**Background**

Builders of ride-on mowers and small loaders drive the wheels with a closed hydraulic loop. They need a variable displacement hydraulic piston pump that a hand lever or pedal takes from forward through neutral to reverse, without power assistance. The engine turns clockwise, seen on the shaft end, at up to 3,600 rpm. We expect to sell 6,000 a year at a middle price.

**Goals**

- At least 21 cm³ a turn at full stroke, both ways; a misadjusted linkage must not push it further.
- Steady work at 210 bar and short pushes at 275 bar. The pump itself keeps loop peaks below 380 bar at full flow.
- It replaces the loop's leakage, up to 8 l/min from the hot motor at 1,800 rpm and above, and holds the low side at 5 bar or more.

**Constraints**

- Within 290 mm long, 220 mm wide and 185 mm high; 12 kg at most.
- Front: SAE A two-bolt flange (pilot 82.55 mm, bolts 106.4 mm apart, one above the other). Shaft 22.22 mm with a 6.35 mm key, 41 mm out from the flange.
- Rear: SAE A pad for an auxiliary pump, whose 9-tooth 16/32 shaft reaches 31.8 mm in.
- The linkage grips a 14.3 mm square at the side, holds the setting and returns it to neutral.
- SAE O-ring ports: main 1 1/16-12, one each side; case drains 3/4-16, top and bottom; suction and gauge 3/4-16; 7/8-14 on top for the customer's bypass valve, which has a turning blade.
- Case pressure up to 1.5 bar, oil up to 90 °C, outdoor dust and wet.
- We machine, grind, hone, harden, press and assemble. Suppliers offer castings, forgings, sintered parts, stampings, mouldings, springs, coatings and catalogue parts.

# The design

**What the loop asks of the pump**

Three numbers set the frame: 21 cm³ a turn, 3,600 rpm and a peak below 380 bar. I aim for reliefs that open near 310 bar and reach about 345 bar at full flow, and size the pump for 345.

The rear pad needs drive from the same shaft. That rules out a bent-axis pump, whose barrel lies at an angle to the shaft. A gear pump with a throttling valve would turn the unused flow into heat. So it is a swashplate pump with a straight shaft.

**Nine pistons, 17 degrees**

Nine bores of 14.5 mm on a 52 mm circle, at 17 degrees, give 9 × 165 mm² × 52 × tan 17° = 23.6 cm³. At 15 degrees the same barrel gives 20.7, which is too little. Seven bores of 15.5 would just reach 21, but with a theoretical flow ripple of 2.5% against 1.5%.

At 345 bar a piston pushes with 34.5 × 165 = 5.7 kN. Five at once load the swashplate with 28.5 kN, and the shaft takes 23.6 cm³ × 34.5 / 2π = 130 Nm. The auxiliary pump's torque comes on top, through a 12 mm neck; the buyer must state it.

**A swashplate that a hand can move**

A plain cradle would support the plate well. But 28.5 kN at a friction of 0.05 on a 45 mm radius costs 64 Nm at the lever. Two trunnions in taper roller bearings avoid that sliding friction. The trunnion axis lies in the plane of the piston balls.

The plate is tempered 42CrMo4, cast as a dish, 23 mm thick in the middle behind the hard steel ring on which the shoes slide. The trunnions of 27 mm run into their shoulders with a 3 mm radius, so I choose bearings whose inner ring has a 3.5 mm corner. Two bevels on the plate's back meet pads on the housing's front wall at 17 degrees each way. The pads are spot-faced: at 30 mm from the axis, 0.2 mm of casting error would cost 0.4 degrees.

**The shaft, squeezed between two bearings**

The tilted plate pushes the pistons sideways with 28.5 × tan 17° = 8.7 kN. Needle bearings 112 mm apart carry it. The shaft enters through the 25 mm front bearing, so its middle spline stops at 24.75 mm. The necks beside it are 21.9, under the spline's root of 22.25, and let the hob run out. The rear bearing takes 3.6 kN; 53 mm away, at the neck's end, that bends the shaft with 190 N/mm². At the spline's root in the ball plane it is about 220, and fatigue with the notches and torque must still be worked out.

The barrel's hub reaches 4.5 mm past the ball plane, so the side force acts within the spline and doesn't tip the barrel.

**Sealing and sliding faces**

The barrel is ductile iron, and the valve plate and shoes are phosphor bronze against it and against steel. Hardened pistons of 14.48 in honed bores leave 0.020 to 0.030 mm. I estimate 0.8 l/min of hot leakage there, to be tested.

One spring of about 290 N does two jobs. It presses the barrel on the valve plate, and through three pins and a ball-shaped pivot it presses the retainer that holds the shoes down. V grooves in the valve plate open each cylinder gradually, for clockwise rotation.

**Two valves instead of four**

Each side of the loop needs a check valve for make-up oil and a relief valve. Four separate valves need four bores. I put the relief inside the check valve, so one cross bore in the endcover holds both cartridges. Their noses stand 14 mm apart, where the bypass valve's blade can lift them.

A plain poppet with a 9.4 mm edge would need a spring of 69 mm² × 31 N/mm² = 2.15 kN. Mine has a 10 mm guide behind that edge. Pressure acts only on the 9 mm² between them, and 278 N opens it at 310 bar.

**Make-up oil without losing the rear pad**

A separate charge pump would occupy the pad. A gerotor 6.3 mm wide fits between endcover and pad, driven by the coupler that also takes the auxiliary pump's shaft. It moves π(27.5² − 20.3²) × 6.29 = 6.8 cm³ a turn, or 12 l/min at 1,800 rpm. Its relief opens at 45 N / 63.6 mm² = 7.1 bar. The check spring takes 0.7 of that, which leaves 6.4 bar for the low side before flow losses.

**Iron where the pressure is, aluminium round the case**

Loop pressure stays in the endcover and barrel. I estimate peaks near 290 N/mm² at the endcover's kidney floors, which a ball mill rounds to 3 mm. Aluminium A356 yields at about 185, so the endcover is ductile iron of a strong grade, EN-GJS-600-3, which yields at 370. It must be tested under pressure pulses. The housing and side covers hold only case oil and bearing forces, and are A356-T6 to save weight; the stress round the side bores, which pass on the 28.5 kN, has to be calculated before release. The charge adapter, which holds charge oil of about 7 bar, is A356-T6 too. Four 5/16 screws tie the ends together; those on the loaded side take about 9 kN each, or 265 N/mm².

**Making 6,000 a year**

- Housing and side covers: cast in steel dies, then machined. This needs draft, and an open rear for the core slide.
- Endcover and charge adapter: sand cast, since both have cored hollows, with 2 mm of stock on the joint faces. The swashplate is sand cast too, turned between centres, hardened and ground.
- Shaft, pistons, coupler and valve parts: turned; all but the charge relief, the adjusters and the plugs are case hardened and ground. The barrel and coupler have through splines for broaching.
- Rotors and pivot: sintered, with their outlines along the pressing axis.
- Retainer, sliding ring, valve plate, shim, spring and seal washers, rear cover: blanked; the first four are also ground on their working faces.
- Barrel: turned, broached and honed. Shoes: turned, then rolled over the piston balls. Load pins: cold headed. Springs: coiled. Gasket: die cut. Seal between endcover and adapter: moulded.
- Bearings, lip seals, O-rings, circlips, screws and their washers, dowels, roll pin, key and drain plug: bought.

**Building it up**

1. Press in the front bearing and swing the swashplate in through the open rear, arm first. Fit its cones, gauge the gap, choose the shim and fit the side covers.
2. Push in the shaft with its thrust bearing; add washer, seal and ring.
3. Lay in the sliding ring and slide on the barrel with pistons, shoes and retainer.
4. Add dowels, gasket and the endcover with its valve plate, then the charge pump. Tighten the four screws.
5. Fit the cartridges, with their reliefs already set on a test stand, since the plugs then close them in. Add plugs, rear cover, drain plug and key. Fill and test.

**Check against the brief**

- Displacement: met, 23.6 cm³ against 21; about 22.9 with the plate's give at 345 bar.
- Both directions, with stops: met, 17 degrees each way.
- Moved by hand: to be tested; the roller bearings turn easily, but the pistons' own moment on the plate is not worked out, and that sum must come first.
- 3,600 rpm and 210 bar in steady work: to be tested. I estimate a shaft slope of 1.5 mrad in the needle bearings at 210 bar, where about 1 is comfortable, and 2.5 mrad at the trunnions. So the needle and taper bearings have crowned rollers. The supplier must confirm their life at these slopes, and they may cost more.
- 275 bar pushes: to be tested; the reliefs, set to 310, allow them, but the shaft bends more than at 210.
- Peaks below 380 bar: to be tested; estimated 345.
- Make-up flow and 5 bar: 12 l/min and 6.4 bar on paper, to be tested hot.
- Size: met, 262 × 197 × 164 mm over arm, screw heads and plug, against 290 × 220 × 185.
- Mass: to be tested; 11.98 kg on paper against 12. I keep the thick swashplate and shaft, because both already bend more than their bearings like. A charge adapter of grey iron would add 324 cm³ × 4.5 g/cm³ = 1.46 kg, and a rear cover of 4 mm steel 0.14 kg, which makes 11.98 + 1.46 + 0.14 = 13.58 kg. So the adapter is aluminium, and the rear cover 6 mm aluminium, which is slightly stiffer. Castings vary by more than the 0.02 kg left, so the first pumps must be weighed. If they are too heavy, more must come off the endcover, away from its kidneys. The wear of the adapter under the gerotor and the charge relief's poppet must be tested.
- Flange, shaft, pad, square and ports: met, with pilot 82.52 mm, bolts 106.4 apart, shaft 22.22 with a 6.35 key and 41 out, 32.5 of room for the 31.8 auxiliary shaft, square 14.3 and all threads as asked; a 3/8 washer behind the flange would bed an estimated 0.7 mm into the cast fillet, so its seat is spot-faced.
- Case pressure: to be tested; the lip seals are rated for 2 bar, but the flat rear cover bows by an estimated 0.12 mm there, which leaves 0.36 of its O-ring's 0.48 mm squeeze.
- Oil at 90 °C: to be tested, with nitrile seals. Outdoors: to be tested; a bare arm and blackened plugs and screws might rust on the surface. They get a zinc flake coating, the arm only outside its seal.
- Price: not costed; castings, bought parts and machining time need pricing at 6,000 a year.

Weak spots still open:

- The housing's lower neck is thick and hard to feed, so the first castings need an X-ray and every housing a leak test.
- Outward shaft thrust passes through the seal's steel case; its supplier must say how much it bears.
- Surplus charge oil returns to the suction side, not through the case, so only leakage flushes that. Its temperature must be estimated; above 90 °C, the charge relief must drain there instead.
- There is little room for a puller behind the bearing cones; the trunnions' shoulders need notches for it, not drawn yet.
- The taper bearing's sizes and ratings must be confirmed with the supplier.

design.py (build123d, millimetres) builds the pieces and their assembly, and ends with product, the parts list, where each made piece names the folder of its shop programs. Its other words: bodies: what moves as one, the first standing still; joins: how the copies of a body hold; joints: a tree, each at 0 in the pose drawn; after: joints that move first; holds_by: the pair that keeps a setting, or hand, or load; stops: copies that meet at the end of a range; loops: pins that close a linkage; couples: gears, screws, belts and cables; springs: their two ends; order: each copy with the way it comes from, and how far; show: about six seconds of the product at work; stands: false if it is held, hung or bolted down; mounted: what a wall, door or bench holds; part_of: the larger machine; yearly: how many are made in a year; spec: the ratings, loads, sizes and flows of such a product; turn: leaves its place by turning. Part 1 of 3:

FILE: design.py
"""Nine-piston swashplate pump, 23.6 cm3 a turn, with a gerotor charge pump."""
import math
from collections import namedtuple
from functools import cache

from build123d import *

# The castings are drawn about the point where shaft and trunnions cross, with x along the shaft.
# A profile is a list of (diameter, station); a third number is the radius of the arc that ends there, negative if it is hollow.


def tan(angle):
    return math.tan(math.radians(angle))


# Threads, and O-ring ports to SAE J1926
Thread = namedtuple("Thread", "d pitch drill")
Port = namedtuple("Port", "thread mouth seat length")
UNC_1_4, UNC_5_16, UNC_3_8, M12_FINE = Thread(6.35, 1.27, 5.1), Thread(7.94, 1.411, 6.6), Thread(9.53, 1.588, 8), Thread(12, 1, 11)
SAE_8 = Port(Thread(19.05, 1.588, 17.5), 20.6, 2.5, 14.5)  # 3/4-16
SAE_10 = Port(Thread(22.23, 1.814, 20.5), 23.9, 2.5, 17)  # 7/8-14
SAE_12 = Port(Thread(26.99, 2.117, 25), 29.2, 3.3, 19)  # 1 1/16-12
PLUG_PORT = Port(Thread(25.4, 1.814, 23.5), 27.3, 3.3, 21)  # 1-14
SEAT_ANGLE, DRILL_POINT, TIE_HOLE, COVER_HOLE = 15, 140, 8.7, 7.1
DRAFT, BLEND, DIE_STOCK, SAND_STOCK, PRESS = 2, 2, 1.5, 2, 0.03

# O-rings to AS568, dash 146, 118, 042 and 908: bore and cord
COVER_O_RING, PLUG_O_RING, PAD_O_RING, DRAIN_O_RING = (66.34, 2.62), (21.89, 2.62), (82.27, 1.78), (16.36, 2.21)

# Front flange and rear pad, both SAE A two-bolt
PILOT_D, PILOT_L, BOLT_SPAN, BOLT_SLOT = 82.52, 6.35, 106.4, 12
FLANGE_X, FLANGE_T, FLANGE_R, FLANGE_TIP = 69.5, 15.5, 48.5, 65
BOLT_SEAT, BOLT_SEAT_T = (3, 22), 15  # spot face for a 3/8 washer behind the flange: the cutter's travel and diameter; the flange's thickness there
NOSE_X = FLANGE_X + PILOT_L
PILOT = [(PILOT_D - 2, NOSE_X), (PILOT_D, NOSE_X - 1), (PILOT_D, FLANGE_X)]
FLANGE_POCKET, FLANGE_POCKET_DEPTH = [(10, 45.5, 1.5), (25.5, 40, 1.5), (12, 64, 1.8)], 7
NOSE_RECESS = (55, 72, 5)  # inner and outer diameter, depth

# Housing; half outlines are (y, z, corner radius)
REAR_X, BODY_X, TOWER_X, DOME_R, NECK_Z = -59.5, 18.5, 4.5, 60, 41
BODY = [(0, -58.5, 0), (56, -50, 10.5), (65.5, 0, 80), (56, 50, 10.5), (0, 57.5, 0)]
TOWER = [(0, 45, 0), (34, 45, 0), (23.5, 77.5, 2), (0, 78.5, 0)]
DRAIN_BOSS_R, DRAIN_SPOT, DRAIN_DEPTH = 21, 30, 32
TOP_DRAIN, BOTTOM_DRAIN = (8, 0, 77), (-34, 0, -69.5)
AXIS_Z = 73.5
CASE_R, CASE_WALL_X, CASE_WALL_D = 51, 37, 74  # the wall stands clear of the swashplate
STOP_X, STOP_Z, STOP_D, STOP_SPOT = 36, 30, 12, 15  # two spot-faced pads on the wall are the swashplate's stops
STOPS = [(STOP_X, 0, STOP_Z), (STOP_X, 0, -STOP_Z)]
NECK_CORE = (31.5, 10, 32, 18)  # radius, width, angle each way, depth
TOWER_ROOM, TOWER_ROOM_X = [(0, 40, 0), (26.5, 40, 0), (19.5, 64.5, 4), (0, 64.5, 0)], -9
BAY = [(0, -27, 0), (40, -27, 0), (59.5, -14, 8), (59.5, 14, 8), (40, 27, 0), (0, 27, 0)]  # room to swing the swashplate in
TIE_Y, TIE_Z, TIE_DEPTH = 47, 40.5, 20
TIES = [(y, z) for z in (TIE_Z, -TIE_Z) for y in (-TIE_Y, TIE_Y)]
DOWELS, DOWEL_D, DOWEL_L, DOWEL_IN = [(51.5, -29), (-51.5, -29)], 6, 16, 9.5
DOWEL_SLIP, DOWEL_OUT = DOWEL_D + 0.02, DOWEL_L - DOWEL_IN + 0.5  # the hole for its free end
PRY_SLOT, PRY_SLOT_W, PRY_SLOT_DEPTH = [(62.7, -27.5), (61.9, -32)], 10, 3  # the notches that the endcover is levered off by
SEAL_BORE, THRUST_X, RELIEF_D, RELIEF_X = 42, 58.5, 36, 56.5
NOSE_GROOVE = (44.5, 71.3, 1.85)  # for DIN 472: diameter, station, width
BIG_NEEDLE, SMALL_NEEDLE = (25, 32, 20), (22, 28, 16)  # HK2520 and HK2216
SMALL_SEAT, DOWEL_SEAT = SMALL_NEEDLE[1] - PRESS, DOWEL_D - PRESS
BIG_SEAT = BIG_NEEDLE[1] - 0.05  # tighter in aluminium, which grows more when hot
NOSE_BORE = [(BIG_SEAT, CASE_WALL_X - 1), (BIG_SEAT, RELIEF_X), (RELIEF_D, RELIEF_X), (RELIEF_D, THRUST_X),
             (SEAL_BORE, THRUST_X), (SEAL_BORE, NOSE_X - 0.8), (SEAL_BORE + 0.8, NOSE_X)]

# Side covers, with z = 0 on the joint face
SIDE_Y, COVER_R, EAR_R, COVER_T, COVER_SCREW_DEPTH = 69, 44.3, 12.5, 7.5, 16
COVER_SCREWS = [polar(COVER_R, a) for a in (0, 120, 240)]
PRY_NOTCH = (4, 15, 2.5)  # depth, length, height
SIDE_BORE, SPIGOT_D, SPIGOT_L, COVER_GROOVE = 70.5, 70.45, 17, (66.4, -7.2, 3.6)
SIDE_LEAD = [(SIDE_BORE + 2, 0), (SIDE_BORE, -2.5)]  # for the O-ring
CONE_Y, TAPER = 51, (26.99, 50.29, 14.22)  # taper roller bearing L44649/L44610
CUP_W, CUP_BACKING, CONE_W, CONE_CORNER = 10.67, 42, 14.73, 3.5  # the cone's wide corner leaves room for the trunnion's fillet
CUP_Z, SHIM_T = CONE_Y + TAPER[2] - SIDE_Y, 2.5
SHIM = (CUP_BACKING, TAPER[1] - 0.3, SHIM_T)
SHIM_GRADES = [SHIM_T + 0.05 * k for k in range(-12, 5)]  # each pump's gap is gauged, and takes the grade that is 0.05 to 0.1 thicker
ARM_SEAL = (20, 33, 7)
SPIGOT = [(SPIGOT_D, 0), (SPIGOT_D, -12), (68, -14), (60, -SPIGOT_L)]
CUP_MOUTH, CUP_SEAT, CUP_SLIP, CONE_SEAT = (TAPER[1] + 1, -SPIGOT_L), TAPER[1] - 2 * PRESS, TAPER[1] + 0.04, TAPER[0] + PRESS
BLIND_COVER_BORE = [CUP_MOUTH, (CUP_SEAT, 1 - SPIGOT_L), (CUP_SEAT, CUP_Z), (CUP_BACKING, CUP_Z), (CUP_BACKING, 1)]
ARM_COVER_BORE = [CUP_MOUTH, (CUP_SLIP, 1 - SPIGOT_L), (CUP_SLIP, CUP_Z + SHIM_T), (27, CUP_Z + SHIM_T)]
ARM_SEAL_BORE = [(27, COVER_T - ARM_SEAL[2]), (ARM_SEAL[1], COVER_T - ARM_SEAL[2]), (ARM_SEAL[1], COVER_T - 0.6), (ARM_SEAL[1] + 0.6, COVER_T)]

# Endcover
GASKET_T, JOINT_TOP = 0.5, 70
FACE_X, PORT_X, PLATE_X, BACK_X = REAR_X - GASKET_T, -80.5, -87, -104.5
MAIN_Z, VALVE_Z, PORT_Y, PORT_BOSS_R, WAIST = 16, 61.5, 67.5, 20, 20
CROWN_Z, CROWN, BYPASS_Z, BYPASS_BOSS_R, BYPASS_SPOT = 86, (17.5, 88), 84.5, 17.5, 38
SEAT_Y, GALLERY_D, CHECK_SEAT, FEED_D = 20, 15, 16.2, 10  # the check seats are countersunk 90 degrees
BYPASS_DEPTH = BYPASS_Z - VALVE_Z  # a bypass valve's blade reaches down between the noses of the cartridges
LINK_Y, LINK_D, THROAT_D, THROAT_Y = 29, 14, 19, 21  # cored passages
KIDNEY_W, KIDNEY_ANGLE, KIDNEY_DEPTH, KIDNEY_FLOOR_R = 6.5, 67.5, 23, 3
SEAL_BAND, VENT_W, VENT_DEPTH = (42, 62), 2.5, 0.8  # the oil film on this band carries 91% of the pistons' thrust
VENT_R, VENT_END = (SEAL_BAND[1] + VENT_W) / 2, 41
SHADOW_DEPTH, SHADOW_TOP = 7, 42  # channels that fill and empty the gerotor from its other side
SUMP_R, SUMP_W, SUMPS = 46, 12.5, [(195, 345, 21), (76, 104, 15)]  # cast pockets toward the case: angles and depth
SHAFT_HOLE, NEEDLE_PROUD, ROLL_PIN, ROLL_PIN_R = 22, 3, (4, 16), 36

# Charge adapter
ADAPTER_Y, LUG_R, ADAPTER_X, PAD_FRONT_X, PAD_X = 49, 10.5, -128.5, -124.5, -141
ADAPTER = [(0, -53, 0), (65.5, -50.5, LUG_R), (ADAPTER_Y, -22, 3), (ADAPTER_Y, 21, 3), (59.5, 40.5, LUG_R), (ADAPTER_Y, 56, 3)]
ADAPTER_TOP, ADAPTER_CORNER = (85, 83.5), 17  # height at its front and at its rear
ADAPTER_RIB = [(0, 29, 0), (57.3, 30.4, 9.9), (57.3, 50.6, 9.9), (0, 58, 0)]
BOSS_X, BOSS_R, SUCTION_Y, GAUGE_Z = -121, 14.2, 62.5, 90
UPPER_SEAT_X, LOWER_SEAT_X, SEAT_SPOT = -137, -124.5, 18
PAD_BORE, PAD_DEPTH, PAD_RING = 82.6, 8.5, (87.1, 1.3)  # SAE A pad and its O-ring's seat
ADAPTER_DOWELS = [(33, -42), (-33, -42)]  # they keep its bearing, pocket and pilot on the shaft's axis
PAD_RECESS, PAD_THREAD = (42, 79, 18.5), 18  # inner and outer diameter, depth
REAR_COVER_T, REAR_COVER_HOLE = 6, 10.5
CHANNEL_Y, CHANNEL_W, CHANNEL_DEPTH, CHANNEL_ANGLE = 26, 10, 13, 52
CHARGE_SEAT_Y, CHARGE_BORE, CHARGE_GUIDE, RETAINER_Y, GAUGE_DEPTH = 16, 9, 14, 37, 33.5
SUCTION_PORT = SAE_8._replace(length=SUCTION_Y - RETAINER_Y + 2)  # tapped deep for the retainer
SEAL_R, SEAL_Y, SEAL_TOP, SEAL_CORD, SEAL_GROOVE = 42, 37, 73, 2.4, (3, 1.9)

# Gerotor
LOBES, ECCENTRIC, LOBE_CIRCLE_R, LOBE_R, ROTOR_D, ROTOR_W = 6, 3.6, 33, 9, 74, 6.35
ROTOR_ROOT_R, ROTOR_GAP, ROTOR_END_GAP = 31.5, 0.08, 0.06
COUPLER_L, COUPLER_NOSE, COUPLER_HEAD, COUPLER_FLATS = 29, (20.5, 17), (30, 6.2), 25.5  # the head is shut in between endcover and bearing
COUPLER = [(BIG_NEEDLE[0] - 2, -COUPLER_L), (BIG_NEEDLE[0], 1 - COUPLER_L), (BIG_NEEDLE[0], -COUPLER_HEAD[1]), (COUPLER_HEAD[0], -COUPLER_HEAD[1]),
           (COUPLER_HEAD[0], 0), (COUPLER_NOSE[0], 0), (COUPLER_NOSE[0], COUPLER_NOSE[1] - 0.5), (COUPLER_NOSE[0] - 1, COUPLER_NOSE[1])]

# Involute splines
Teeth = namedtuple("Teeth", "count module angle root tip clear shift")
MID_SPLINE = Teeth(18, 1.25, 30, 22.25, 24.75, 0.45, 0.45)  # DIN 5480 W 25 x 1.25, as large as will pass the front bearing
REAR_SPLINE = Teeth(9, 1.5875, 30, 12.1, 15.8, 0.8, 0)  # SAE A, 16/32 to ANSI B92.1
SPLINE_PLAY = 0.2

# Drive shaft
SHAFT_END, INPUT_D, JOURNAL_D = 110.5, 22.22, BIG_NEEDLE[0]
SHAFT_TAIL = PAD_X + 32.5  # leaves room for the 31.8 shaft of an SAE A pump
KEY, KEY_X, KEY_FLOOR = (25.4, 6.35), 95, 7.55  # 1/4 in square key, SAE J744
KEYWAY = (KEY[0], KEY[1] - PRESS)
MID_SPLINE_X, REAR_SPLINE_X, NECK_D, RAMP = (-12, 16), (SHAFT_TAIL, -86.5), 21.9, 4.5
RACE_T, THRUST_T, SEAL_WASHER, FRONT_SEAL = 1, 2, (35, 41.8, 1.5), (JOURNAL_D, SEAL_BORE, 7)
WASHER_X = THRUST_X + 2 * RACE_T + THRUST_T
RING_GROOVE = (23.9, 1.3)  # for DIN 471
RING_GROOVES_X = (THRUST_X - RING_GROOVE[1], WASHER_X)
CENTRE_HOLE = (3.2, 7, 7)  # drill, depth, mouth
SHAFT = [(13, SHAFT_TAIL), (REAR_SPLINE.tip, SHAFT_TAIL + 1.4), (REAR_SPLINE.tip, REAR_SPLINE_X[1] - 1.9), (12, REAR_SPLINE_X[1]), (12, -85.5),
         (SMALL_NEEDLE[0], -71.5, -20), (SMALL_NEEDLE[0], -56), (NECK_D, -55), (NECK_D, MID_SPLINE_X[0]), (MID_SPLINE.tip, MID_SPLINE_X[0] + RAMP, -8),
         (MID_SPLINE.tip, MID_SPLINE_X[1] - RAMP), (NECK_D, MID_SPLINE_X[1], -8), (NECK_D, 20), (JOURNAL_D, 27, -17), (JOURNAL_D, 72.5), (INPUT_D, 75.5),
         (INPUT_D, SHAFT_END - 1.2), (INPUT_D - 2.4, SHAFT_END)]

# Rotating kit, with z = 0 in the plane of the piston balls
PISTONS, PITCH_R, BORE_D, TILT = 9, 26, 14.5, 17
VALVE_PLATE_D, VALVE_PLATE_T, PLATE_HOLE = 76, 4, SMALL_NEEDLE[1] + 0.2
ENTRY_ANGLE, METER_ANGLE, METER_DEPTH = 58, 77, 2.7  # right-hand plate: for 10 degrees past dead centre a cylinder is open only through a V groove
PLATE_SLOTS = [(-KIDNEY_ANGLE, -37), (-11, 11), (37, ENTRY_ANGLE)]
PLATE_NOTCH, PLATE_SCALLOP = 4.4, (9, 44)  # width; radius and its centre
BARREL_D, BARREL_BACK, BARREL_FRONT, BORE_FLOOR, BORE_MOUTH, BARREL_PORT_ANGLE = 75, FACE_X + VALVE_PLATE_T, -9, -49.5, 15.1, 7
HUB_D, HUB_END, HUB_FOOT = 32, 4.5, (35, -3)  # its spline is carried on both sides of the ball plane, so the pistons' side force doesn't tip the barrel
SPRING_ROOM, ROOM_FLOOR, BAND_FLOOR, SPLINE_BORE = 32, -22, -18, MID_SPLINE.root + MID_SPLINE.clear
BARREL_GROOVE = (33.7, -52.6, 1.3)  # for DIN 472
BARREL = [(BARREL_D - 2, BARREL_BACK), (BARREL_D, BARREL_BACK + 1), (BARREL_D, BARREL_FRONT - 1.5), (BARREL_D - 3, BARREL_FRONT), (HUB_FOOT[0], BARREL_FRONT),
          (HUB_FOOT[0], HUB_FOOT[1] - 1.5), (HUB_D, HUB_FOOT[1]), (HUB_D, HUB_END - 1), (HUB_D - 2, HUB_END)]
PIN_D, PIN_R, PIN_HEAD, PIN_BACK, PIN_SLOT = 2, 12.7, (3, 1), -25.2, 2.2
PIN_ANGLES = (0, 120, 240)  # each lies between two teeth of the shaft, where the barrel has one left out
BAND_D, BAND_T, BAND_W, BAND_GAP, BAND_PRESS = 2 * PIN_R - PIN_D, 0.4, 3.5, 24, 0.15
BARREL_BORE = [(SPRING_ROOM, BARREL_BACK), (SPRING_ROOM, ROOM_FLOOR), (BAND_D, ROOM_FLOOR), (BAND_D, BAND_FLOOR), (SPLINE_BORE, BAND_FLOOR), (SPLINE_BORE, HUB_END)]
SPRING_WASHER = (23, 31.5, 1.5)
PIVOT_R, PIVOT_BACK, PIVOT_FRONT, PIVOT_FLOOR = 18.2, -2, 11.3, HUB_END + 0.7  # a cap over the hub, spherical wherever the retainer rocks to
PIVOT_HOLLOW = [(HUB_D + 0.4, PIVOT_BACK), (HUB_D + 0.4, PIVOT_FLOOR - 1.2), (HUB_D - 2, PIVOT_FLOOR)]
LOAD_PIN = [(PIN_HEAD[0] - 0.5, PIN_BACK), (PIN_HEAD[0], PIN_BACK + 0.25), (PIN_HEAD[0], PIN_BACK + PIN_HEAD[1]), (PIN_D, PIN_BACK + PIN_HEAD[1]), (PIN_D, PIVOT_FLOOR)]
BALL_R, PISTON_D, PISTON_NECK, PISTON_TAIL = 5, BORE_D - 0.02, 6.6, -40.5  # ground to -0.005, in a bore honed to +0.005
FLARE_Z, FLARE_R, FLARE_ANGLE = -4.6, 3, 48  # the neck runs into the body with a radius
FLARE_END = (PISTON_NECK + 2 * (FLARE_R - polar(FLARE_R, FLARE_ANGLE)[0]), FLARE_Z - polar(FLARE_R, FLARE_ANGLE)[1])
BALL_ROOT, BALL_TOP = -math.sqrt(BALL_R**2 - (PISTON_NECK / 2) ** 2), 4.6
PISTON = [(PISTON_D - 1.5, PISTON_TAIL), (PISTON_D, PISTON_TAIL + 0.75), (PISTON_D, -9.5), FLARE_END, (PISTON_NECK, FLARE_Z, -FLARE_R), (PISTON_NECK, BALL_ROOT),
          (2 * math.sqrt(BALL_R**2 - BALL_TOP**2), BALL_TOP, BALL_R)]
PISTON_HOLLOW, PISTON_ORIFICE = (9, 29), 2
SHOE_FACE, SHOE_D, SHOE_T, SHOE_NECK, SHOE_LIP, SOCKET_R = 9, 17, 2.5, 12.4, -2.3, BALL_R + 0.03
SHOE_POOL, SHOE_ORIFICE, SOCKET_WELL = (12.3, 0.5), 1.5, (4, 5.5)
SHOE_FOOT = [(SHOE_NECK, SHOE_FACE - SHOE_T), (SHOE_D, SHOE_FACE - SHOE_T), (SHOE_D, SHOE_FACE - 0.3), (SHOE_D - 0.6, SHOE_FACE)]
SHOE_WELL = [(SOCKET_WELL[0], SOCKET_WELL[1]), (SOCKET_WELL[0], math.sqrt(SOCKET_R**2 - (SOCKET_WELL[0] / 2) ** 2))]
RETAINER_D, RETAINER_T, RETAINER_HOLE, RETAINER_R = 74.5, 2.5, 14.8, 26.6
RETAINER_Z = SHOE_FACE - SHOE_T - RETAINER_T
RETAINER_SEAT = [(2 * math.sqrt(PIVOT_R**2 - z**2), z) for z in (RETAINER_Z, RETAINER_Z + RETAINER_T)]
INSERT = (34, 72.8, 1.5)

# Swashplate, about the same point as the housing
SWASH_R, SWASH_BACK, SWASH_RECESS, SWASH_HOLE, SWASH_CLEAR = 46, 33.5, 73, 32, 27  # a deep dish; the last is the shaft's room at full tilt
SWASH_FACE, DISH_FLOOR = SHOE_FACE + INSERT[2], SHOE_FACE - 0.5
DISH = [(98, -21), (77.6, DISH_FLOOR - 2.5), (SWASH_RECESS - 1, DISH_FLOOR, 3)]  # its hollow, which clears the barrel at full tilt
YOKE_Y, YOKE_OUT, YOKE_Z = 38.6, CONE_Y - 1, 17
YOKE = [(0, 29, 6), (-19.5, 12, 10)]  # half of its outline behind the dish
SWASH_SWEEP = [(0, 0, 0), (49, 0, 0), (49, 14, 30), (32, 38, 12), (31, YOKE_OUT + 1, 8), (0, YOKE_OUT + 1, 0)]  # what it may fill as it tilts: radius, y
SHOULDER_D, SHOULDER_Y, ROOT_R, TRUNNION_END = 37.5, CONE_Y - 5, 3, 65.5
ARM_D, ARM_SQUARE, ARM_ROOT, ARM_END, ARM_GROOVE = 17.5, 14.3, 80, 114.5, (13.5, 100, 2)
TRUNNION_ROOT = [(SHOULDER_D, CONE_Y), (CONE_SEAT + 2 * ROOT_R, CONE_Y), (CONE_SEAT, CONE_Y + ROOT_R, -ROOT_R)]
SHORT_TRUNNION = [*TRUNNION_ROOT, (CONE_SEAT, TRUNNION_END - 1.5), (TAPER[0] - 3, TRUNNION_END)]
ARM = [*SHORT_TRUNNION, (ARM_SEAL[0], TRUNNION_END), (ARM_SEAL[0], ARM_ROOT - 3), (ARM_D, ARM_ROOT - 0.5), (ARM_D, ARM_END - 1.8), (ARM_D - 3.6, ARM_END)]

# Check and relief cartridge, with z = 0 on the floor of its chamber
NOSE_D, NOSE_L, HEAD_D, CARTRIDGE_D, CARTRIDGE_L, CHECK_LIFT = 10.5, 13, 18, 16, 45.5, 3.5
LAND_D, LAND_Z, LAND_FLATS = PLUG_PORT.thread.drill - 0.2, (11, 18), 20  # it slides in the chamber; oil passes its flats
CHECK_CONE = [(d, (d - CHECK_SEAT) / 2) for d in (NOSE_D, HEAD_D)]

CARTRIDGE = [(NOSE_D - 1, -NOSE_L), (NOSE_D, 1 - NOSE_L), *CHECK_CONE, (HEAD_D, LAND_Z[0] - 1), (LAND_D - 1, LAND_Z[0]), (LAND_D, LAND_Z[0] + 1), (LAND_D, LAND_Z[1]),
             (CARTRIDGE_D, LAND_Z[1]), (CARTRIDGE_D, CARTRIDGE_L - 1), (CARTRIDGE_D - 1, CARTRIDGE_L)]
# Loop pressure comes in at the side and lifts the poppet by the 9 mm2 between its guide and its edge; a hole vents the spring's room to the nose.
GUIDE_D, EDGE_D, NOSE_HOLE, SEAT_SLOPE, POPPET_VENT = 10, 9.4, 8, 31, 2
RECESS_D, RECESS_Z, GUIDE_END, THREAD_END, CROSS_HOLE = 13, (2, 7), 14.5, 36, (4.5, 4.5)
RELIEF_CONE = [(d, RECESS_Z[0] - (GUIDE_D - d) / 2 * tan(SEAT_SLOPE)) for d in (NOSE_HOLE, EDGE_D, GUIDE_D)]

CARTRIDGE_BORE = [(NOSE_HOLE, -NOSE_L), *RELIEF_CONE[::2], (GUIDE_D, GUIDE_END), (M12_FINE.drill, GUIDE_END), (M12_FINE.drill, THREAD_END),
                  (M12_FINE.d, THREAD_END), (M12_FINE.d, CARTRIDGE_L)]
POPPET_D, POPPET_Z, POPPET_LIFT, ADJUSTER_Z, ADJUSTER_SOCKET = GUIDE_D - 0.02, 15.5, 1, 38.5, (5, 3.5)
RELIEF_POPPET = [RELIEF_CONE[1], (EDGE_D, 5.5), (POPPET_D, 6), (POPPET_D, POPPET_Z), (6, POPPET_Z), (6, POPPET_Z + 3), (5, POPPET_Z + 3.5)]
RELIEF_ADJUSTER = [(10.6, ADJUSTER_Z), (M12_FINE.d, ADJUSTER_Z + 0.7), (M12_FINE.d, CARTRIDGE_L - 0.7), (10.6, CARTRIDGE_L)]

# Valve plug, with z = 0 under its head
PLUG_HEX, PLUG_HEAD, PLUG_COLLAR, PLUG_L, PLUG_NECK = 28.6, 12.5, (30, 2.5), 17, (22.5, 4)
PLUG_POCKET = (CARTRIDGE_D + 0.5, SEAT_Y + CARTRIDGE_L + CHECK_LIFT - PORT_Y)  # it guides and stops the cartridge's tail
PLUG_SHANK = [(23, -PLUG_L), (PLUG_PORT.thread.d, 1.2 - PLUG_L), (PLUG_PORT.thread.d, -PLUG_NECK[1] - 1.7), (PLUG_NECK[0], -PLUG_NECK[1]), (PLUG_NECK[0], 0)]
PLUG_CROWN = [(PLUG_COLLAR[0], 0), PLUG_COLLAR, (PLUG_HEX + 5, PLUG_COLLAR[1]), (PLUG_HEX + 5, PLUG_HEAD - 1.6), (PLUG_HEX - 0.4, PLUG_HEAD)]

# Charge relief, with z = 0 on its seat
CHARGE_POPPET = [(CHARGE_BORE - 1, -12), (CHARGE_BORE - 0.05, -11.5), (CHARGE_BORE - 0.05, 0), (15, 0), (15, 2.5), (11, 2.5), (11, 6.5), (10, 7)]
CHARGE_HOLLOW, CHARGE_CROSS, CHARGE_LIFT = (6.5, 12), (3.5, -2.5), 4
CHARGE_RETAINER_L, CHARGE_RETAINER_HEX = 9, 9.53
CHARGE_RETAINER = [(16.8, 0), (SAE_8.thread.d, 1.1), (SAE_8.thread.d, CHARGE_RETAINER_L - 1.1), (16.8, CHARGE_RETAINER_L)]

# Springs
Coil = namedtuple("Coil", "wire outer coils free fitted")
BARREL_SPRING_Z = BARREL_GROOVE[1] + BARREL_GROOVE[2] + SPRING_WASHER[2] - 0.1
BARREL_SPRING = Coil(3.5, 31, 3, 35, PIN_BACK - SPRING_WASHER[2] - BARREL_SPRING_Z)  # 290 N
RELIEF_SPRING = Coil(2.1, 10.6, 6.5, 28.6, ADJUSTER_Z - POPPET_Z)  # opens at 310 bar; 85 l/min lift it 0.3, and the loop then has 345 bar
CHECK_SPRING = Coil(1.2, 20, 3, 25, PORT_Y - PLUG_L - SEAT_Y - LAND_Z[1])  # opens at 0.7 bar
CHARGE_SPRING = Coil(1.4, 14.5, 5, 31.5, RETAINER_Y - CHARGE_SEAT_Y - 2.5)  # opens at 7.1 bar
TIE_WASHER, COVER_WASHER = (8.4, 16, 1.6), (7.1, 15.9, 1.6)

LOW = (Align.CENTER, Align.CENTER, Align.MIN)
CUT, SIDES, CROSSWISE = Mode.SUBTRACT, (-1, 1), [(1, 0, 0), (0, 1, 0)]


def turned(*profile):
    """The solid of revolution of a closed profile."""
    with BuildPart() as part:
        with BuildSketch(Plane.XZ):
            with BuildLine():
                for a, b in zip(profile, profile[1:] + profile[:1]):
                    ends = (a[0] / 2, a[1]), (b[0] / 2, b[1])
                    RadiusArc(*ends, -b[2]) if len(b) > 2 else Line(*ends)
            make_face()
        revolve(axis=Axis.Z)
    return part.part


def spun(profile):
    """A turned profile, closed along its axis."""
    return turned((0, profile[0][1]), *profile, (0, profile[-1][1]))


def on_sphere(radius, z):
    return 2 * math.sqrt(radius**2 - z**2), z


def ring(bore, outside, height):
    return turned((bore, 0), (outside, 0), (outside, height), (bore, height))


def groove(inside, outside, start, width):
    return Pos(0, 0, start) * ring(inside, outside, width)


def drilled(d, depth, point=DRILL_POINT):
    """The room of a drilled hole, down from z = 0."""
    return turned((0, 0), (d, 0), (d, -depth), (0, -depth - d / 2 * tan(90 - point / 2)))


def tapped(thread, length):
    return spun([(thread.d, 0), (thread.d, -length)]) + drilled(thread.drill, length + 3 * thread.pitch)


def reamed(d, depth):
    return drilled(d, depth, 180) + drilled(round(d - 0.2, 1), depth + 1)


def port_seat(port):
    """The O-ring's cone at the mouth of a port, and its chamfer down to the tap drill."""
    d = port.mouth - 2 * port.seat * tan(SEAT_ANGLE)
    return [(port.mouth, 0), (d, -port.seat), (port.thread.drill, -port.seat - (d - port.thread.drill) / 2)]


def port_room(port, depth, point=DRILL_POINT):
    return spun(port_seat(port)) + spun([(port.thread.d, 0), (port.thread.d, -port.length)]) + drilled(port.thread.drill, depth, point)


def centre_hole():
    d, depth, mouth = CENTRE_HOLE
    return drilled(d, depth, 118) + drilled(mouth, 0.01, 60)


def facing(at, way):
    """The place whose z points that way."""
    return Location(Plane(at, x_dir=(0, 1, 0) if way[0] else (1, 0, 0), z_dir=way))


def rounded(corners):
    with BuildSketch() as flat:
        Polygon(*[c[:2] for c in corners], align=None)
        for *at, radius in corners:
            if radius:
                fillet(flat.vertices().sort_by_distance(tuple(at))[0], radius)
    return flat.sketch


def drafted(place, sketch, length, angle):
    """A prism that rises from that place and narrows."""
    return place * Solid.extrude_taper(face if (face := sketch.face()).normal_at().Z * length > 0 else -face, (0, 0, length), angle)


def both_sides(half):
    return half + mirror(half, Plane.YZ, mode=Mode.PRIVATE)


def kidney(radius, width, start, end):
    with BuildSketch() as flat:
        SlotArc(Edge.make_circle(radius, start_angle=start, end_angle=end), width)
    return flat.sketch


def vent_lines():
    return [Edge.make_line(polar(VENT_R, a), polar(VENT_END, a)) for a in (90, 210, 330)]


def land_relief():
    """What lies inside and outside the sealing band is open to the case."""
    with BuildSketch() as flat:
        Circle(VENT_R + VENT_W / 2)
        Circle(SEAL_BAND[1] / 2, mode=CUT)
        Circle(SEAL_BAND[0] / 2)
        for line in vent_lines():
            SlotArc(line, VENT_W)
    return flat.sketch


def off_middle(edges):
    """The edges of a half casting that don't lie in its middle plane."""
    return [e for e in edges if e.bounding_box().max.Y > 0.01]


def leaning(x, way=1):
    """A plane across the shaft that has draft toward +y."""
    return Plane((x, 0, 0), z_dir=(way, tan(DRAFT), 0))


def flank(teeth, play, extra):
    """Radius and half angle of an involute tooth at its root, middle and tip."""
    pitch_r = teeth.count * teeth.module / 2
    base_r = polar(pitch_r, teeth.angle)[0]
    unwound = lambda r: tan(a := math.degrees(math.acos(min(base_r / r, 1)))) - math.radians(a)
    half = ((math.pi / 2 + 2 * teeth.shift * tan(teeth.angle)) * teeth.module + play) / (2 * pitch_r) + unwound(pitch_r)
    return [(r := (d + extra) / 2, math.degrees(half - unwound(r))) for d in (teeth.root, (teeth.root + teeth.tip) / 2, teeth.tip)]


def spline(teeth, play=0, extra=0):
    """The section of a splined shaft; with play and extra, of its hub's hole."""
    with BuildSketch() as flat:
        with BuildLine():
            side, step = flank(teeth, play, extra), 360 / teeth.count
            (root, foot), _, (tip, top) = side
            for at in ((k + 0.5) * step for k in range(teeth.count)):
                for way in (-1, 1):
                    ThreePointArc(*[polar(r, at + way * a) for r, a in side])
                ThreePointArc(*[polar(tip, at + a) for a in (-top, 0, top)])
                ThreePointArc(*[polar(root, at + a) for a in (foot, step / 2, step - foot)])
        make_face()
    return flat.sketch


def hub_spline(teeth):
    return spline(teeth, SPLINE_PLAY, teeth.clear)


@cache
def flange_outline():
    y, z = polar(FLANGE_R, 30)
    with BuildSketch() as flat:
        Circle(FLANGE_R)
        Polygon((y, -z), (y, z), (0, 2 * FLANGE_R), (-y, z), (-y, -z), (0, -2 * FLANGE_R), align=None)
        Circle(FLANGE_TIP, mode=Mode.INTERSECT)
        fillet([v for v in flat.vertices() if abs(v.Y) > FLANGE_R], 12)
    return flat.sketch


def cover_outline(grown=0):
    with BuildSketch() as flat:
        Circle(COVER_R + grown)
        with PolarLocations(-COVER_R, 3, 180):
            Circle(EAR_R + grown)
        fillet([v for v in flat.vertices() if abs(v.Y) > 1 and math.hypot(v.X, v.Y) < COVER_R + grown + 0.1], 12 - grown)
    return flat.sketch


def joint_outline():
    with BuildSketch() as flat:
        add(rounded(BODY))
        add(rounded(TOWER))
        fillet(flat.vertices().sort_by_distance((30, 53))[0], 4)
        split(bisect_by=Plane((0, JOINT_TOP, 0), z_dir=(0, -1, 0)))
        mirror(about=Plane.YZ)
    return flat.sketch


def housing_prism(corners, front_x, edge):
    with BuildPart() as prism:
        extrude(Plane.YZ.offset(REAR_X - DIE_STOCK) * rounded(corners), FLANGE_X - REAR_X, dir=(1, 0, 0))
        split(bisect_by=leaning(front_x), keep=Keep.BOTTOM)
        fillet(off_middle(prism.faces().sort_by(Axis.X)[-1].edges()), edge)
    return prism.part


def drain_boss(x, crown):
    up = math.copysign(1, crown)
    with BuildPart() as boss:
        with Locations((x, 0, crown)):
            Cylinder(DRAIN_BOSS_R, 80)
        split(bisect_by=Plane((0, 0, crown), z_dir=(0, (TOWER[3][1] - TOWER[2][1]) / TOWER[2][0], up)), keep=Keep.BOTTOM)
        split(bisect_by=Plane.XZ, keep=Keep.BOTTOM)
        fillet(off_middle(boss.faces().sort_by(Axis.Z)[-1 if up > 0 else 0].edges()), 1.5)
    return boss.part


def housing_nose():
    with BuildPart() as nose:
        extrude(Plane.YZ.offset(BODY_X + 2) * flange_outline(), FLANGE_X + DIE_STOCK - BODY_X - 2, dir=(1, 0, 0))
        fillet(nose.faces().sort_by(Axis.X)[-1].edges(), 3.5)
        split(bisect_by=Plane.XZ, keep=Keep.BOTTOM)
        for up in (-1, 1):  # the flats behind the flange, for the bolt heads
            flat = rounded([(0, -20, 5), (0, 20, 5), (-60, 20, 0), (-60, -20, 0)])
            add(drafted(facing((FLANGE_X - FLANGE_T + 1.2, FLANGE_TIP, up * (NECK_Z + 19)), (0, -1, 0)), flat, FLANGE_TIP + 1, 1.2), mode=CUT)
    return nose.part


@cache
def housing_outside():
    with BuildPart() as housing:
        add(housing_prism(BODY, BODY_X, BLEND))
        add(housing_prism(TOWER, TOWER_X, 1.5))
        fillet(off_middle(housing.edges(Select.NEW)), 4)
        with BuildSketch():
            Circle(DOME_R)
            Rectangle(DOME_R, BODY[-1][1] - 2.5, align=(Align.MIN, Align.MIN), mode=Mode.INTERSECT)
        add(revolve(axis=Axis.X, mode=Mode.PRIVATE).split(Plane.XZ, Keep.BOTTOM))
        add(housing_nose())
        fillet(off_middle(housing.edges(Select.NEW)), BLEND)
        add(drafted(facing((0, 0, 0), (0, 1, 0)), cover_outline(SIDE_Y * tan(1.5)), SIDE_Y + DIE_STOCK, 1.5))
        fillet(off_middle(housing.edges(Select.NEW)), BLEND)
        add(drain_boss(TOP_DRAIN[0], TOWER[3][1]))
        fillet([e for e in off_middle(housing.edges(Select.NEW)) if e.bounding_box().max.Z < 70], 1.2)
        add(drain_boss(BOTTOM_DRAIN[0], BOTTOM_DRAIN[2] - 1.5))
        fillet(off_middle(housing.edges(Select.NEW)), 3)
        mirror(about=Plane.XZ)
        with Locations(facing((FLANGE_X, 0, 0), (1, 0, 0))):
            add(spun([(PILOT_D + 2 * DIE_STOCK + 0.6, 0), (PILOT_D + 2 * DIE_STOCK, PILOT_L + DIE_STOCK)]))
    return housing.part


@cache
def case_room():
    # The case, open to the rear, with the tower and the neck cored out
    start, (radius, width, angle, depth) = REAR_X - DIE_STOCK, NECK_CORE
    with BuildPart() as room:
        with Locations(facing((0, 0, 0), (1, 0, 0)) * Rot(0, 0, 90)):
            add(spun([(2 * CASE_R + 3.5, start), (2 * CASE_R, 5), (CASE_WALL_D, CASE_WALL_X, CASE_R - 5)]))
        add(drafted(Plane.YZ.offset(start), both_sides(rounded(TOWER_ROOM)), TOWER_ROOM_X - start, DRAFT))
        add(drafted(Plane.YZ.offset(start), both_sides(rounded(BAY)), -25 - start, 1.5))
        for middle in (0, 180):
            add(drafted(Plane.YZ.offset(CASE_WALL_X), kidney(radius, width, middle - angle, middle + angle), depth, 3))
        with Locations(*[facing(at, (1, 0, 0)) for at in STOPS]):
            add(spun([(STOP_D, -DIE_STOCK), (STOP_D + 0.5, CASE_WALL_X - STOP_X)]), mode=CUT)
    return room.part


@cache
def nose_room():
    """The pockets of the flange, the recess in the pilot, and the cored bore."""
    front, (inner, outer, depth) = NOSE_X + DIE_STOCK, NOSE_RECESS
    with BuildPart() as room:
        add(drafted(facing((FLANGE_X + DIE_STOCK, 0, 0), (-1, 0, 0)), rounded(FLANGE_POCKET), FLANGE_POCKET_DEPTH + DIE_STOCK, 4))
        mirror(about=Plane.XZ)
        mirror(about=Plane.XY)
        with Locations(facing((0, 0, 0), (1, 0, 0))):
            floor = NOSE_X - depth
            add(turned((inner - 0.5, front), (inner + 0.5, floor + 1.5), (inner + 3.5, floor, 1.6), (outer - 3.5, floor), (outer - 0.5, floor + 1.5, 1.6), (outer + 0.5, front)))
            bore = BIG_NEEDLE[1] - 2 * DIE_STOCK
            add(spun([(bore - 1.6, CASE_WALL_X), (bore, THRUST_X + DIE_STOCK), (SEAL_BORE - 2 * DIE_STOCK - 1.2, THRUST_X + DIE_STOCK), (SEAL_BORE - 2 * DIE_STOCK, front)]))
    return room.part


def side_core(side):
    return facing((0, 0, 0), (0, side, 0)) * spun([(SIDE_BORE - 2 * DIE_STOCK - 2.5, 30), (SIDE_BORE - 2 * DIE_STOCK, SIDE_Y + DIE_STOCK)])


def pry_lines():
    return [Edge.make_line(*[(side * y, z) for y, z in PRY_SLOT]) for side in SIDES]


def make_housing():
    with BuildPart() as housing:
        add(housing_outside())
        add([case_room(), nose_room()], mode=CUT)
        with BuildPart(mode=CUT):  # the machined faces
            with Locations(facing((0, 0, 0), (1, 0, 0))):
                add(spun([(200, REAR_X - 5), (200, REAR_X)]))
                add(turned(*PILOT, (150, FLANGE_X), (150, 90), (0, 90), (0, NOSE_X)))
                add(spun(NOSE_BORE) + groove(RELIEF_D, *NOSE_GROOVE))
            with Locations(*[facing(at, (-1, 0, 0)) for at in STOPS]):
                Cylinder(STOP_SPOT / 2, 2 * DIE_STOCK, align=LOW)
            with BuildSketch(Plane.YZ.offset(FLANGE_X)):
                with PolarLocations(BOLT_SPAN / 2 + 10, 2, 90):
                    SlotCenterToCenter(20, BOLT_SLOT)
            extrude(amount=-FLANGE_T - 1)
            with BuildSketch(Plane.YZ.offset(FLANGE_X - BOLT_SEAT_T)):
                with PolarLocations(BOLT_SPAN / 2, 2, 90):
                    SlotCenterToCenter(*BOLT_SEAT, rotation=90)
            extrude(amount=-3)
            with Locations(*[facing((0, side * SIDE_Y, 0), (0, side, 0)) for side in SIDES]):
                add(spun([(SIDE_BORE, -SIDE_Y + 20), *SIDE_LEAD[::-1], (120, 0), (120, 5)]))
                with Locations(*COVER_SCREWS):
                    add(tapped(UNC_1_4, COVER_SCREW_DEPTH))
        with BuildPart(mode=CUT):  # drain ports, and the holes in the rear face
            with Locations(facing(TOP_DRAIN, (0, 0, 1)), facing(BOTTOM_DRAIN, (0, 0, -1))):
                Cylinder(DRAIN_SPOT / 2, 5, align=LOW)
                add(port_room(SAE_8, DRAIN_DEPTH))
            with Locations(*[facing((REAR_X, y, z), (-1, 0, 0)) for y, z in TIES]):
                add(tapped(UNC_5_16, TIE_DEPTH))
            with Locations(*[facing((REAR_X, y, z), (-1, 0, 0)) for y, z in DOWELS]):
                add(reamed(DOWEL_SEAT, DOWEL_IN + 1))
            with BuildSketch(Plane.YZ.offset(REAR_X)):
                for line in pry_lines():
                    SlotArc(line, PRY_SLOT_W)
            extrude(amount=PRY_SLOT_DEPTH)
    return housing.part


def pry_notches():
    depth, length, height = PRY_NOTCH
    with BuildPart() as notches:
        with BuildSketch(Plane.XY.offset(-DIE_STOCK)):
            with PolarLocations(COVER_R, 3, 60):
                RectangleRounded(2 * depth, length, 2)
        extrude(amount=height + DIE_STOCK, taper=5)
    return notches.part


def cover_blank(spigot):
    with BuildPart() as cover:
        add(drafted(Pos(0, 0, -DIE_STOCK), cover_outline(0.1), COVER_T + DIE_STOCK, DRAFT))
        fillet(cover.edges().group_by(Axis.Z)[-1], 1.2)
        add(pry_notches(), mode=CUT)
        add(spun(spigot))
    return cover.part


def cover(bore):
    with BuildPart() as part:
        add(cover_blank([(SPIGOT_D, 1), *SPIGOT[1:]]))
        add(groove(SPIGOT_D, 3 * COVER_R, -2, 2), mode=CUT)
        add(groove(COVER_GROOVE[0], SIDE_BORE, *COVER_GROOVE[1:]), mode=CUT)
        add(spun(bore), mode=CUT)
        with Locations(*COVER_SCREWS):
            Cylinder(COVER_HOLE / 2, 3 * COVER_T, mode=CUT)
    return part.part


def make_arm_cover():
    return cover(ARM_COVER_BORE + ARM_SEAL_BORE)


def make_blind_cover():
    return cover(BLIND_COVER_BORE)


def adapter_outline(top):
    return rounded([*ADAPTER, (ADAPTER_Y, top - ADAPTER_Y * tan(1.2), ADAPTER_CORNER), (0, top, 0)])


def endcover_core(reach):
    # One side's cored passage, from the main port up to the relief valve's chamber
    with BuildPart() as core:
        with Locations(facing((PORT_X, 0, MAIN_Z), (0, 1, 0))):
            add(spun([(THROAT_D - 5, THROAT_Y), (THROAT_D, THROAT_Y + 3), (THROAT_D, reach)]))
        with Locations(facing((PORT_X, 0, VALVE_Z), (0, 1, 0))):
            add(spun([(THROAT_D - 5, THROAT_Y), (THROAT_D, THROAT_Y + 3), (THROAT_D, reach)]))
        with Locations((PORT_X, LINK_Y, MAIN_Z)):
            Cylinder(LINK_D / 2, VALVE_Z - MAIN_Z, align=LOW)
    return core.part


def kidney_rooms():
    # The two kidneys behind the valve plate, with round floors
    with BuildPart() as rooms:
        with BuildSketch(Plane.YZ.offset(FACE_X)):
            with PolarLocations(0, 2):
                add(kidney(PITCH_R, KIDNEY_W, -KIDNEY_ANGLE, KIDNEY_ANGLE))
        extrude(amount=-KIDNEY_DEPTH)
        fillet(rooms.edges().group_by(Axis.X)[0], KIDNEY_FLOOR_R)
    return rooms.part


def roof(way):
    """The draft on the endcover's top, to the front or to the rear."""
    return Plane((PORT_X, 0, CROWN_Z), z_dir=(way * tan(DRAFT), 0, 1))

def endcover_crown():
    with BuildPart() as crown:
        with BuildSketch(Plane.XY.offset(VALVE_Z + 4)) as plan:
            with Locations((PORT_X, 0)):
                SlotOverall(CROWN[1], CROWN[0], rotation=90)
                Circle(BYPASS_BOSS_R)
            fillet([v for v in plan.vertices() if abs(v.Y) < BYPASS_BOSS_R], 4)
        extrude(amount=CROWN_Z - VALVE_Z)
        for way in SIDES:
            split(bisect_by=roof(way), keep=Keep.BOTTOM)
        fillet([e for e in crown.edges() if e.bounding_box().min.Z > CROWN_Z - 1 and abs(e.center().X - PORT_X) > 0.1], 1.2)
        split(bisect_by=Plane.XZ, keep=Keep.BOTTOM)
    return crown.part

@cache
def endcover_outside():
    forward, rearward = facing((PORT_X, 0, 0), (1, 0, 0)), Plane((PORT_X, 0, 0), x_dir=(0, -1, 0), z_dir=(-1, 0, 0))
    with BuildPart() as endcover:
        with BuildSketch(Plane.XZ) as bosses:
            with Locations((PORT_X, MAIN_Z), (PORT_X, VALVE_Z)):
                Circle(PORT_BOSS_R)
            with Locations((PORT_X, (MAIN_Z + VALVE_Z) / 2)):
                Rectangle(WAIST, VALVE_Z - MAIN_Z)
            fillet([v for v in bosses.vertices() if abs(abs(v.X - PORT_X) - WAIST / 2) < 0.01], 5)
        extrude(amount=-PORT_Y - SAND_STOCK - 1)
        add(endcover_crown())
        fillet(off_middle(endcover.edges(Select.NEW)), BLEND)
        add(drafted(forward, joint_outline(), FACE_X + SAND_STOCK - PORT_X, 1.2))
        add(drafted(rearward, joint_outline(), PORT_X - PLATE_X, 1.2))
        add(drafted(rearward, both_sides(adapter_outline(CROWN_Z + 2)), PORT_X - BACK_X + SAND_STOCK, 1.2).split(roof(-1), Keep.BOTTOM))
        split(bisect_by=Plane.XZ, keep=Keep.BOTTOM)
        for way in SIDES:  # draft on the ends of the bosses
            split(bisect_by=Plane((PORT_X, PORT_Y + SAND_STOCK + 0.5, 0), z_dir=(way * tan(DRAFT), 1, 0)), keep=Keep.BOTTOM)
        mirror(about=Plane.XZ)
        for start, end, depth in SUMPS:
            add(drafted(Plane.YZ.offset(FACE_X + SAND_STOCK), kidney(SUMP_R, SUMP_W, start, end), -depth - SAND_STOCK, DRAFT), mode=CUT)
    return endcover.part


def make_endcover():
    front = facing((FACE_X, 0, 0), (1, 0, 0))
    with BuildPart() as endcover:
        add(endcover_outside())
        split(bisect_by=Plane.YZ.offset(FACE_X), keep=Keep.BOTTOM)
        split(bisect_by=Plane.YZ.offset(BACK_X))
        add([core := endcover_core(PORT_Y + 5), core.mirror(Plane.XZ)], mode=CUT)
        for side in SIDES:
            split(bisect_by=Plane((0, side * PORT_Y, 0), z_dir=(0, -side, 0)))
            with Locations(facing((PORT_X, side * PORT_Y, MAIN_Z), (0, side, 0))):
                add(port_room(SAE_12, SAE_12.length + 4), mode=CUT)
            with Locations(facing((PORT_X, side * PORT_Y, VALVE_Z), (0, side, 0))):
                add(port_room(PLUG_PORT, PORT_Y - SEAT_Y, 180), mode=CUT)
                add(drilled(GALLERY_D, PORT_Y, 180) + drilled(CHECK_SEAT, PORT_Y - SEAT_Y, 90), mode=CUT)
        with Locations((PORT_X, 0, BYPASS_Z)):
            Cylinder(BYPASS_SPOT / 2, 5, align=LOW, mode=CUT)
            add(port_room(SAE_10, BYPASS_DEPTH), mode=CUT)
        add(kidney_rooms(), mode=CUT)
        extrude(Plane.YZ.offset(FACE_X) * land_relief(), VENT_DEPTH, dir=(-1, 0, 0), mode=CUT)
        with BuildSketch(Plane.YZ.offset(BACK_X)):
            for line in channel_lines(SHADOW_TOP):
                SlotArc(line, CHANNEL_W)
        extrude(amount=SHADOW_DEPTH, mode=CUT)
        with Locations(front):
            add(drilled(SMALL_SEAT, SMALL_NEEDLE[2] - NEEDLE_PROUD, 180), mode=CUT)
            add(drilled(SHAFT_HOLE, 50), mode=CUT)
            with Locations(*TIES):
                add(drilled(TIE_HOLE, 50), mode=CUT)
            with Locations(*DOWELS):
                add(reamed(DOWEL_SLIP, DOWEL_OUT), mode=CUT)
            with Locations((0, -ROLL_PIN_R)):
                add(drilled(ROLL_PIN[0], ROLL_PIN[1] - 2), mode=CUT)
        with Locations(facing((BACK_X, 0, VALVE_Z), (-1, 0, 0))):
            add(drilled(FEED_D, PORT_X - BACK_X), mode=CUT)
        with Locations(*[facing((BACK_X, y, z), (-1, 0, 0)) for y, z in ADAPTER_DOWELS]):
            add(reamed(DOWEL_SLIP, DOWEL_OUT), mode=CUT)
    return endcover.part


def adapter_pad():
    with BuildPart() as pad:
        extrude(Plane.YZ.offset(BOSS_X) * Rot(0, 0, 90) * flange_outline(), 30, dir=(-1, 0, 0))
        split(bisect_by=Plane.XZ, keep=Keep.BOTTOM)
        split(bisect_by=leaning(PAD_FRONT_X), keep=Keep.BOTTOM)
        fillet(off_middle(pad.faces().sort_by(Axis.X)[-1].edges()), 1.5)
        split(bisect_by=leaning(PAD_X - SAND_STOCK - 2, -1), keep=Keep.BOTTOM)
    return pad.part


def adapter_rib():
    # The rib under the upper screws
    with BuildPart() as rib:
        extrude(Plane.YZ.offset(BOSS_X) * rounded(ADAPTER_RIB), 30, dir=(-1, 0, 0))
        split(bisect_by=leaning(UPPER_SEAT_X - 3.5, -1), keep=Keep.BOTTOM)
    return rib.part


@cache
def adapter_casting():
    end = SUCTION_Y + 1
    with BuildPart() as adapter:
        for x, top in zip((BACK_X + SAND_STOCK + 2.2, ADAPTER_X), ADAPTER_TOP):
            with BuildSketch(Plane.YZ.offset(x)):
                add(adapter_outline(top))
        loft(ruled=True)
        split(bisect_by=leaning(BACK_X + SAND_STOCK + 2), keep=Keep.BOTTOM)
        split(bisect_by=leaning(ADAPTER_X, -1), keep=Keep.BOTTOM)
        fillet(off_middle(adapter.faces().sort_by(Axis.X)[0].edges()), BLEND)
        add(facing((BOSS_X, 0, VALVE_Z), (0, 1, 0)) * spun([(2 * BOSS_R + 2.4, 0), (2 * BOSS_R, end - 2), (2 * BOSS_R - 4, end, 2)]))
        fillet(off_middle(adapter.edges(Select.NEW)), BLEND)
        gauge = spun([(2 * BOSS_R, VALVE_Z), (2 * BOSS_R, GAUGE_Z - 1.5), (2 * BOSS_R - 6, GAUGE_Z + 1.5), (0.1, GAUGE_Z + 2)])
        add(Pos(BOSS_X, 0, 0) * gauge.split(Plane.XZ, Keep.BOTTOM))
        fillet(off_middle(adapter.edges(Select.NEW)), BLEND)
        add([adapter_pad(), adapter_rib()])
        mirror(about=Plane.XZ)
    return adapter.part


def pad_core(reach):
    # The cored recess of the rear pad, round the boss of the bearing
    (inner, outer, depth), boss = PAD_RECESS, SAND_STOCK - PAD_DEPTH
    return facing((PAD_X, 0, 0), (-1, 0, 0)) * spun([(inner, boss), (inner + 0.6, 3 - depth), (inner + 6.6, -depth, 3), (outer - 7, -depth),
                                                      (outer - 1, 3 - depth, 3), (outer, 0), (outer, reach)])


@cache
def seal_path():
    with BuildSketch() as flat:
        with Locations((0, ECCENTRIC)):
            Circle(SEAL_R)
        Rectangle(2 * SEAL_Y, SEAL_TOP, align=(Align.CENTER, Align.MIN))
        fillet([v for v in flat.vertices() if v.Y > 10], 12)
    return flat.face()


def channel_lines(top):
    # Suction side and pressure side of the gerotor, each with its way up
    arcs = [Pos(0, ECCENTRIC / 2) * Edge.make_circle(CHANNEL_Y, start_angle=a - CHANNEL_ANGLE, end_angle=a + CHANNEL_ANGLE) for a in (0, 180)]
    return arcs + [Edge.make_line((side * CHANNEL_Y, 10), (side * CHANNEL_Y, top)) for side in SIDES]


def adapter_channels():
    return [*channel_lines(VALVE_Z), Edge.make_line((CHANNEL_Y, VALVE_Z), (0, VALVE_Z))]


def make_charge_adapter():
    face = Plane.YZ.offset(BACK_X)
    with BuildPart() as adapter:
        add(adapter_casting())
        add(pad_core(10), mode=CUT)
        split(bisect_by=face, keep=Keep.BOTTOM)
        split(bisect_by=Plane.YZ.offset(PAD_X))
        split(bisect_by=Plane.XY.offset(GAUGE_Z), keep=Keep.BOTTOM)
        with BuildSketch(face):
            for line in adapter_channels():
                SlotArc(line, CHANNEL_W)
        extrude(amount=-CHANNEL_DEPTH, mode=CUT)
        with BuildSketch(face):
            offset(seal_path(), SEAL_GROOVE[0] / 2)
            offset(seal_path(), -SEAL_GROOVE[0] / 2, mode=CUT)
        extrude(amount=-SEAL_GROOVE[1], mode=CUT)
        with Locations(face):
            with Locations((0, ECCENTRIC)):
                add(drilled(ROTOR_D, ROTOR_W, 180), mode=CUT)
            add(drilled(BIG_SEAT, 40), mode=CUT)
            with Locations(*TIES):
                add(drilled(TIE_HOLE, 40), mode=CUT)
            with Locations(*ADAPTER_DOWELS):
                add(reamed(DOWEL_SEAT, DOWEL_IN + 1), mode=CUT)
        with Locations(facing((PAD_X, 0, 0), (-1, 0, 0))):
            add(drilled(PAD_BORE, PAD_DEPTH, 180) + drilled(*PAD_RING, 180), mode=CUT)
            with PolarLocations(BOLT_SPAN / 2, 2):
                add(drilled(UNC_3_8.d, PAD_THREAD, 180) + drilled(UNC_3_8.drill, PAD_THREAD + 2.5), mode=CUT)
        with Locations(*[facing((UPPER_SEAT_X if z > 0 else LOWER_SEAT_X, y, z), (-1, 0, 0)) for y, z in TIES]):
            Cylinder(SEAT_SPOT / 2, 10, align=LOW, mode=CUT)
        with Locations(facing((BOSS_X, -SUCTION_Y, VALVE_Z), (0, -1, 0))):
            Cylinder(BOSS_R + 1, 8, align=LOW, mode=CUT)
            add(port_room(SUCTION_PORT, SUCTION_Y - CHARGE_SEAT_Y, 180), mode=CUT)
            add(reamed(CHARGE_BORE, SUCTION_Y - CHARGE_SEAT_Y + CHARGE_GUIDE), mode=CUT)
        with Locations((BOSS_X, 0, GAUGE_Z)):
            add(port_room(SAE_8, SAE_8.length + 3) + drilled(FEED_D, GAUGE_DEPTH), mode=CUT)
    return adapter.part


def make_adapter_seal():
    path = seal_path().outer_wire()
    with BuildPart() as seal:
        with BuildSketch(Plane(path @ 0, z_dir=path % 0)):
            Circle(SEAL_CORD / 2)
        sweep(path=path)
    return seal.part


def make_gasket():
    with BuildPart() as gasket:
        with BuildSketch():
            add(joint_outline())
            Circle(CASE_R + 1.5, mode=CUT)
            add(both_sides(rounded(TOWER_ROOM) + rounded(BAY)), mode=CUT)
            with Locations(*TIES):
                Circle(TIE_HOLE / 2, mode=CUT)
            with Locations(*DOWELS):
                Circle(DOWEL_D / 2 + 0.1, mode=CUT)
        extrude(amount=GASKET_T)
    return gasket.part


def make_rear_cover():
    with BuildPart() as cover:
        with BuildSketch():
            add(flange_outline(), rotation=90)
            with PolarLocations(BOLT_SPAN / 2, 2):
                Circle(REAR_COVER_HOLE / 2, mode=CUT)
        extrude(amount=REAR_COVER_T)
    return cover.part
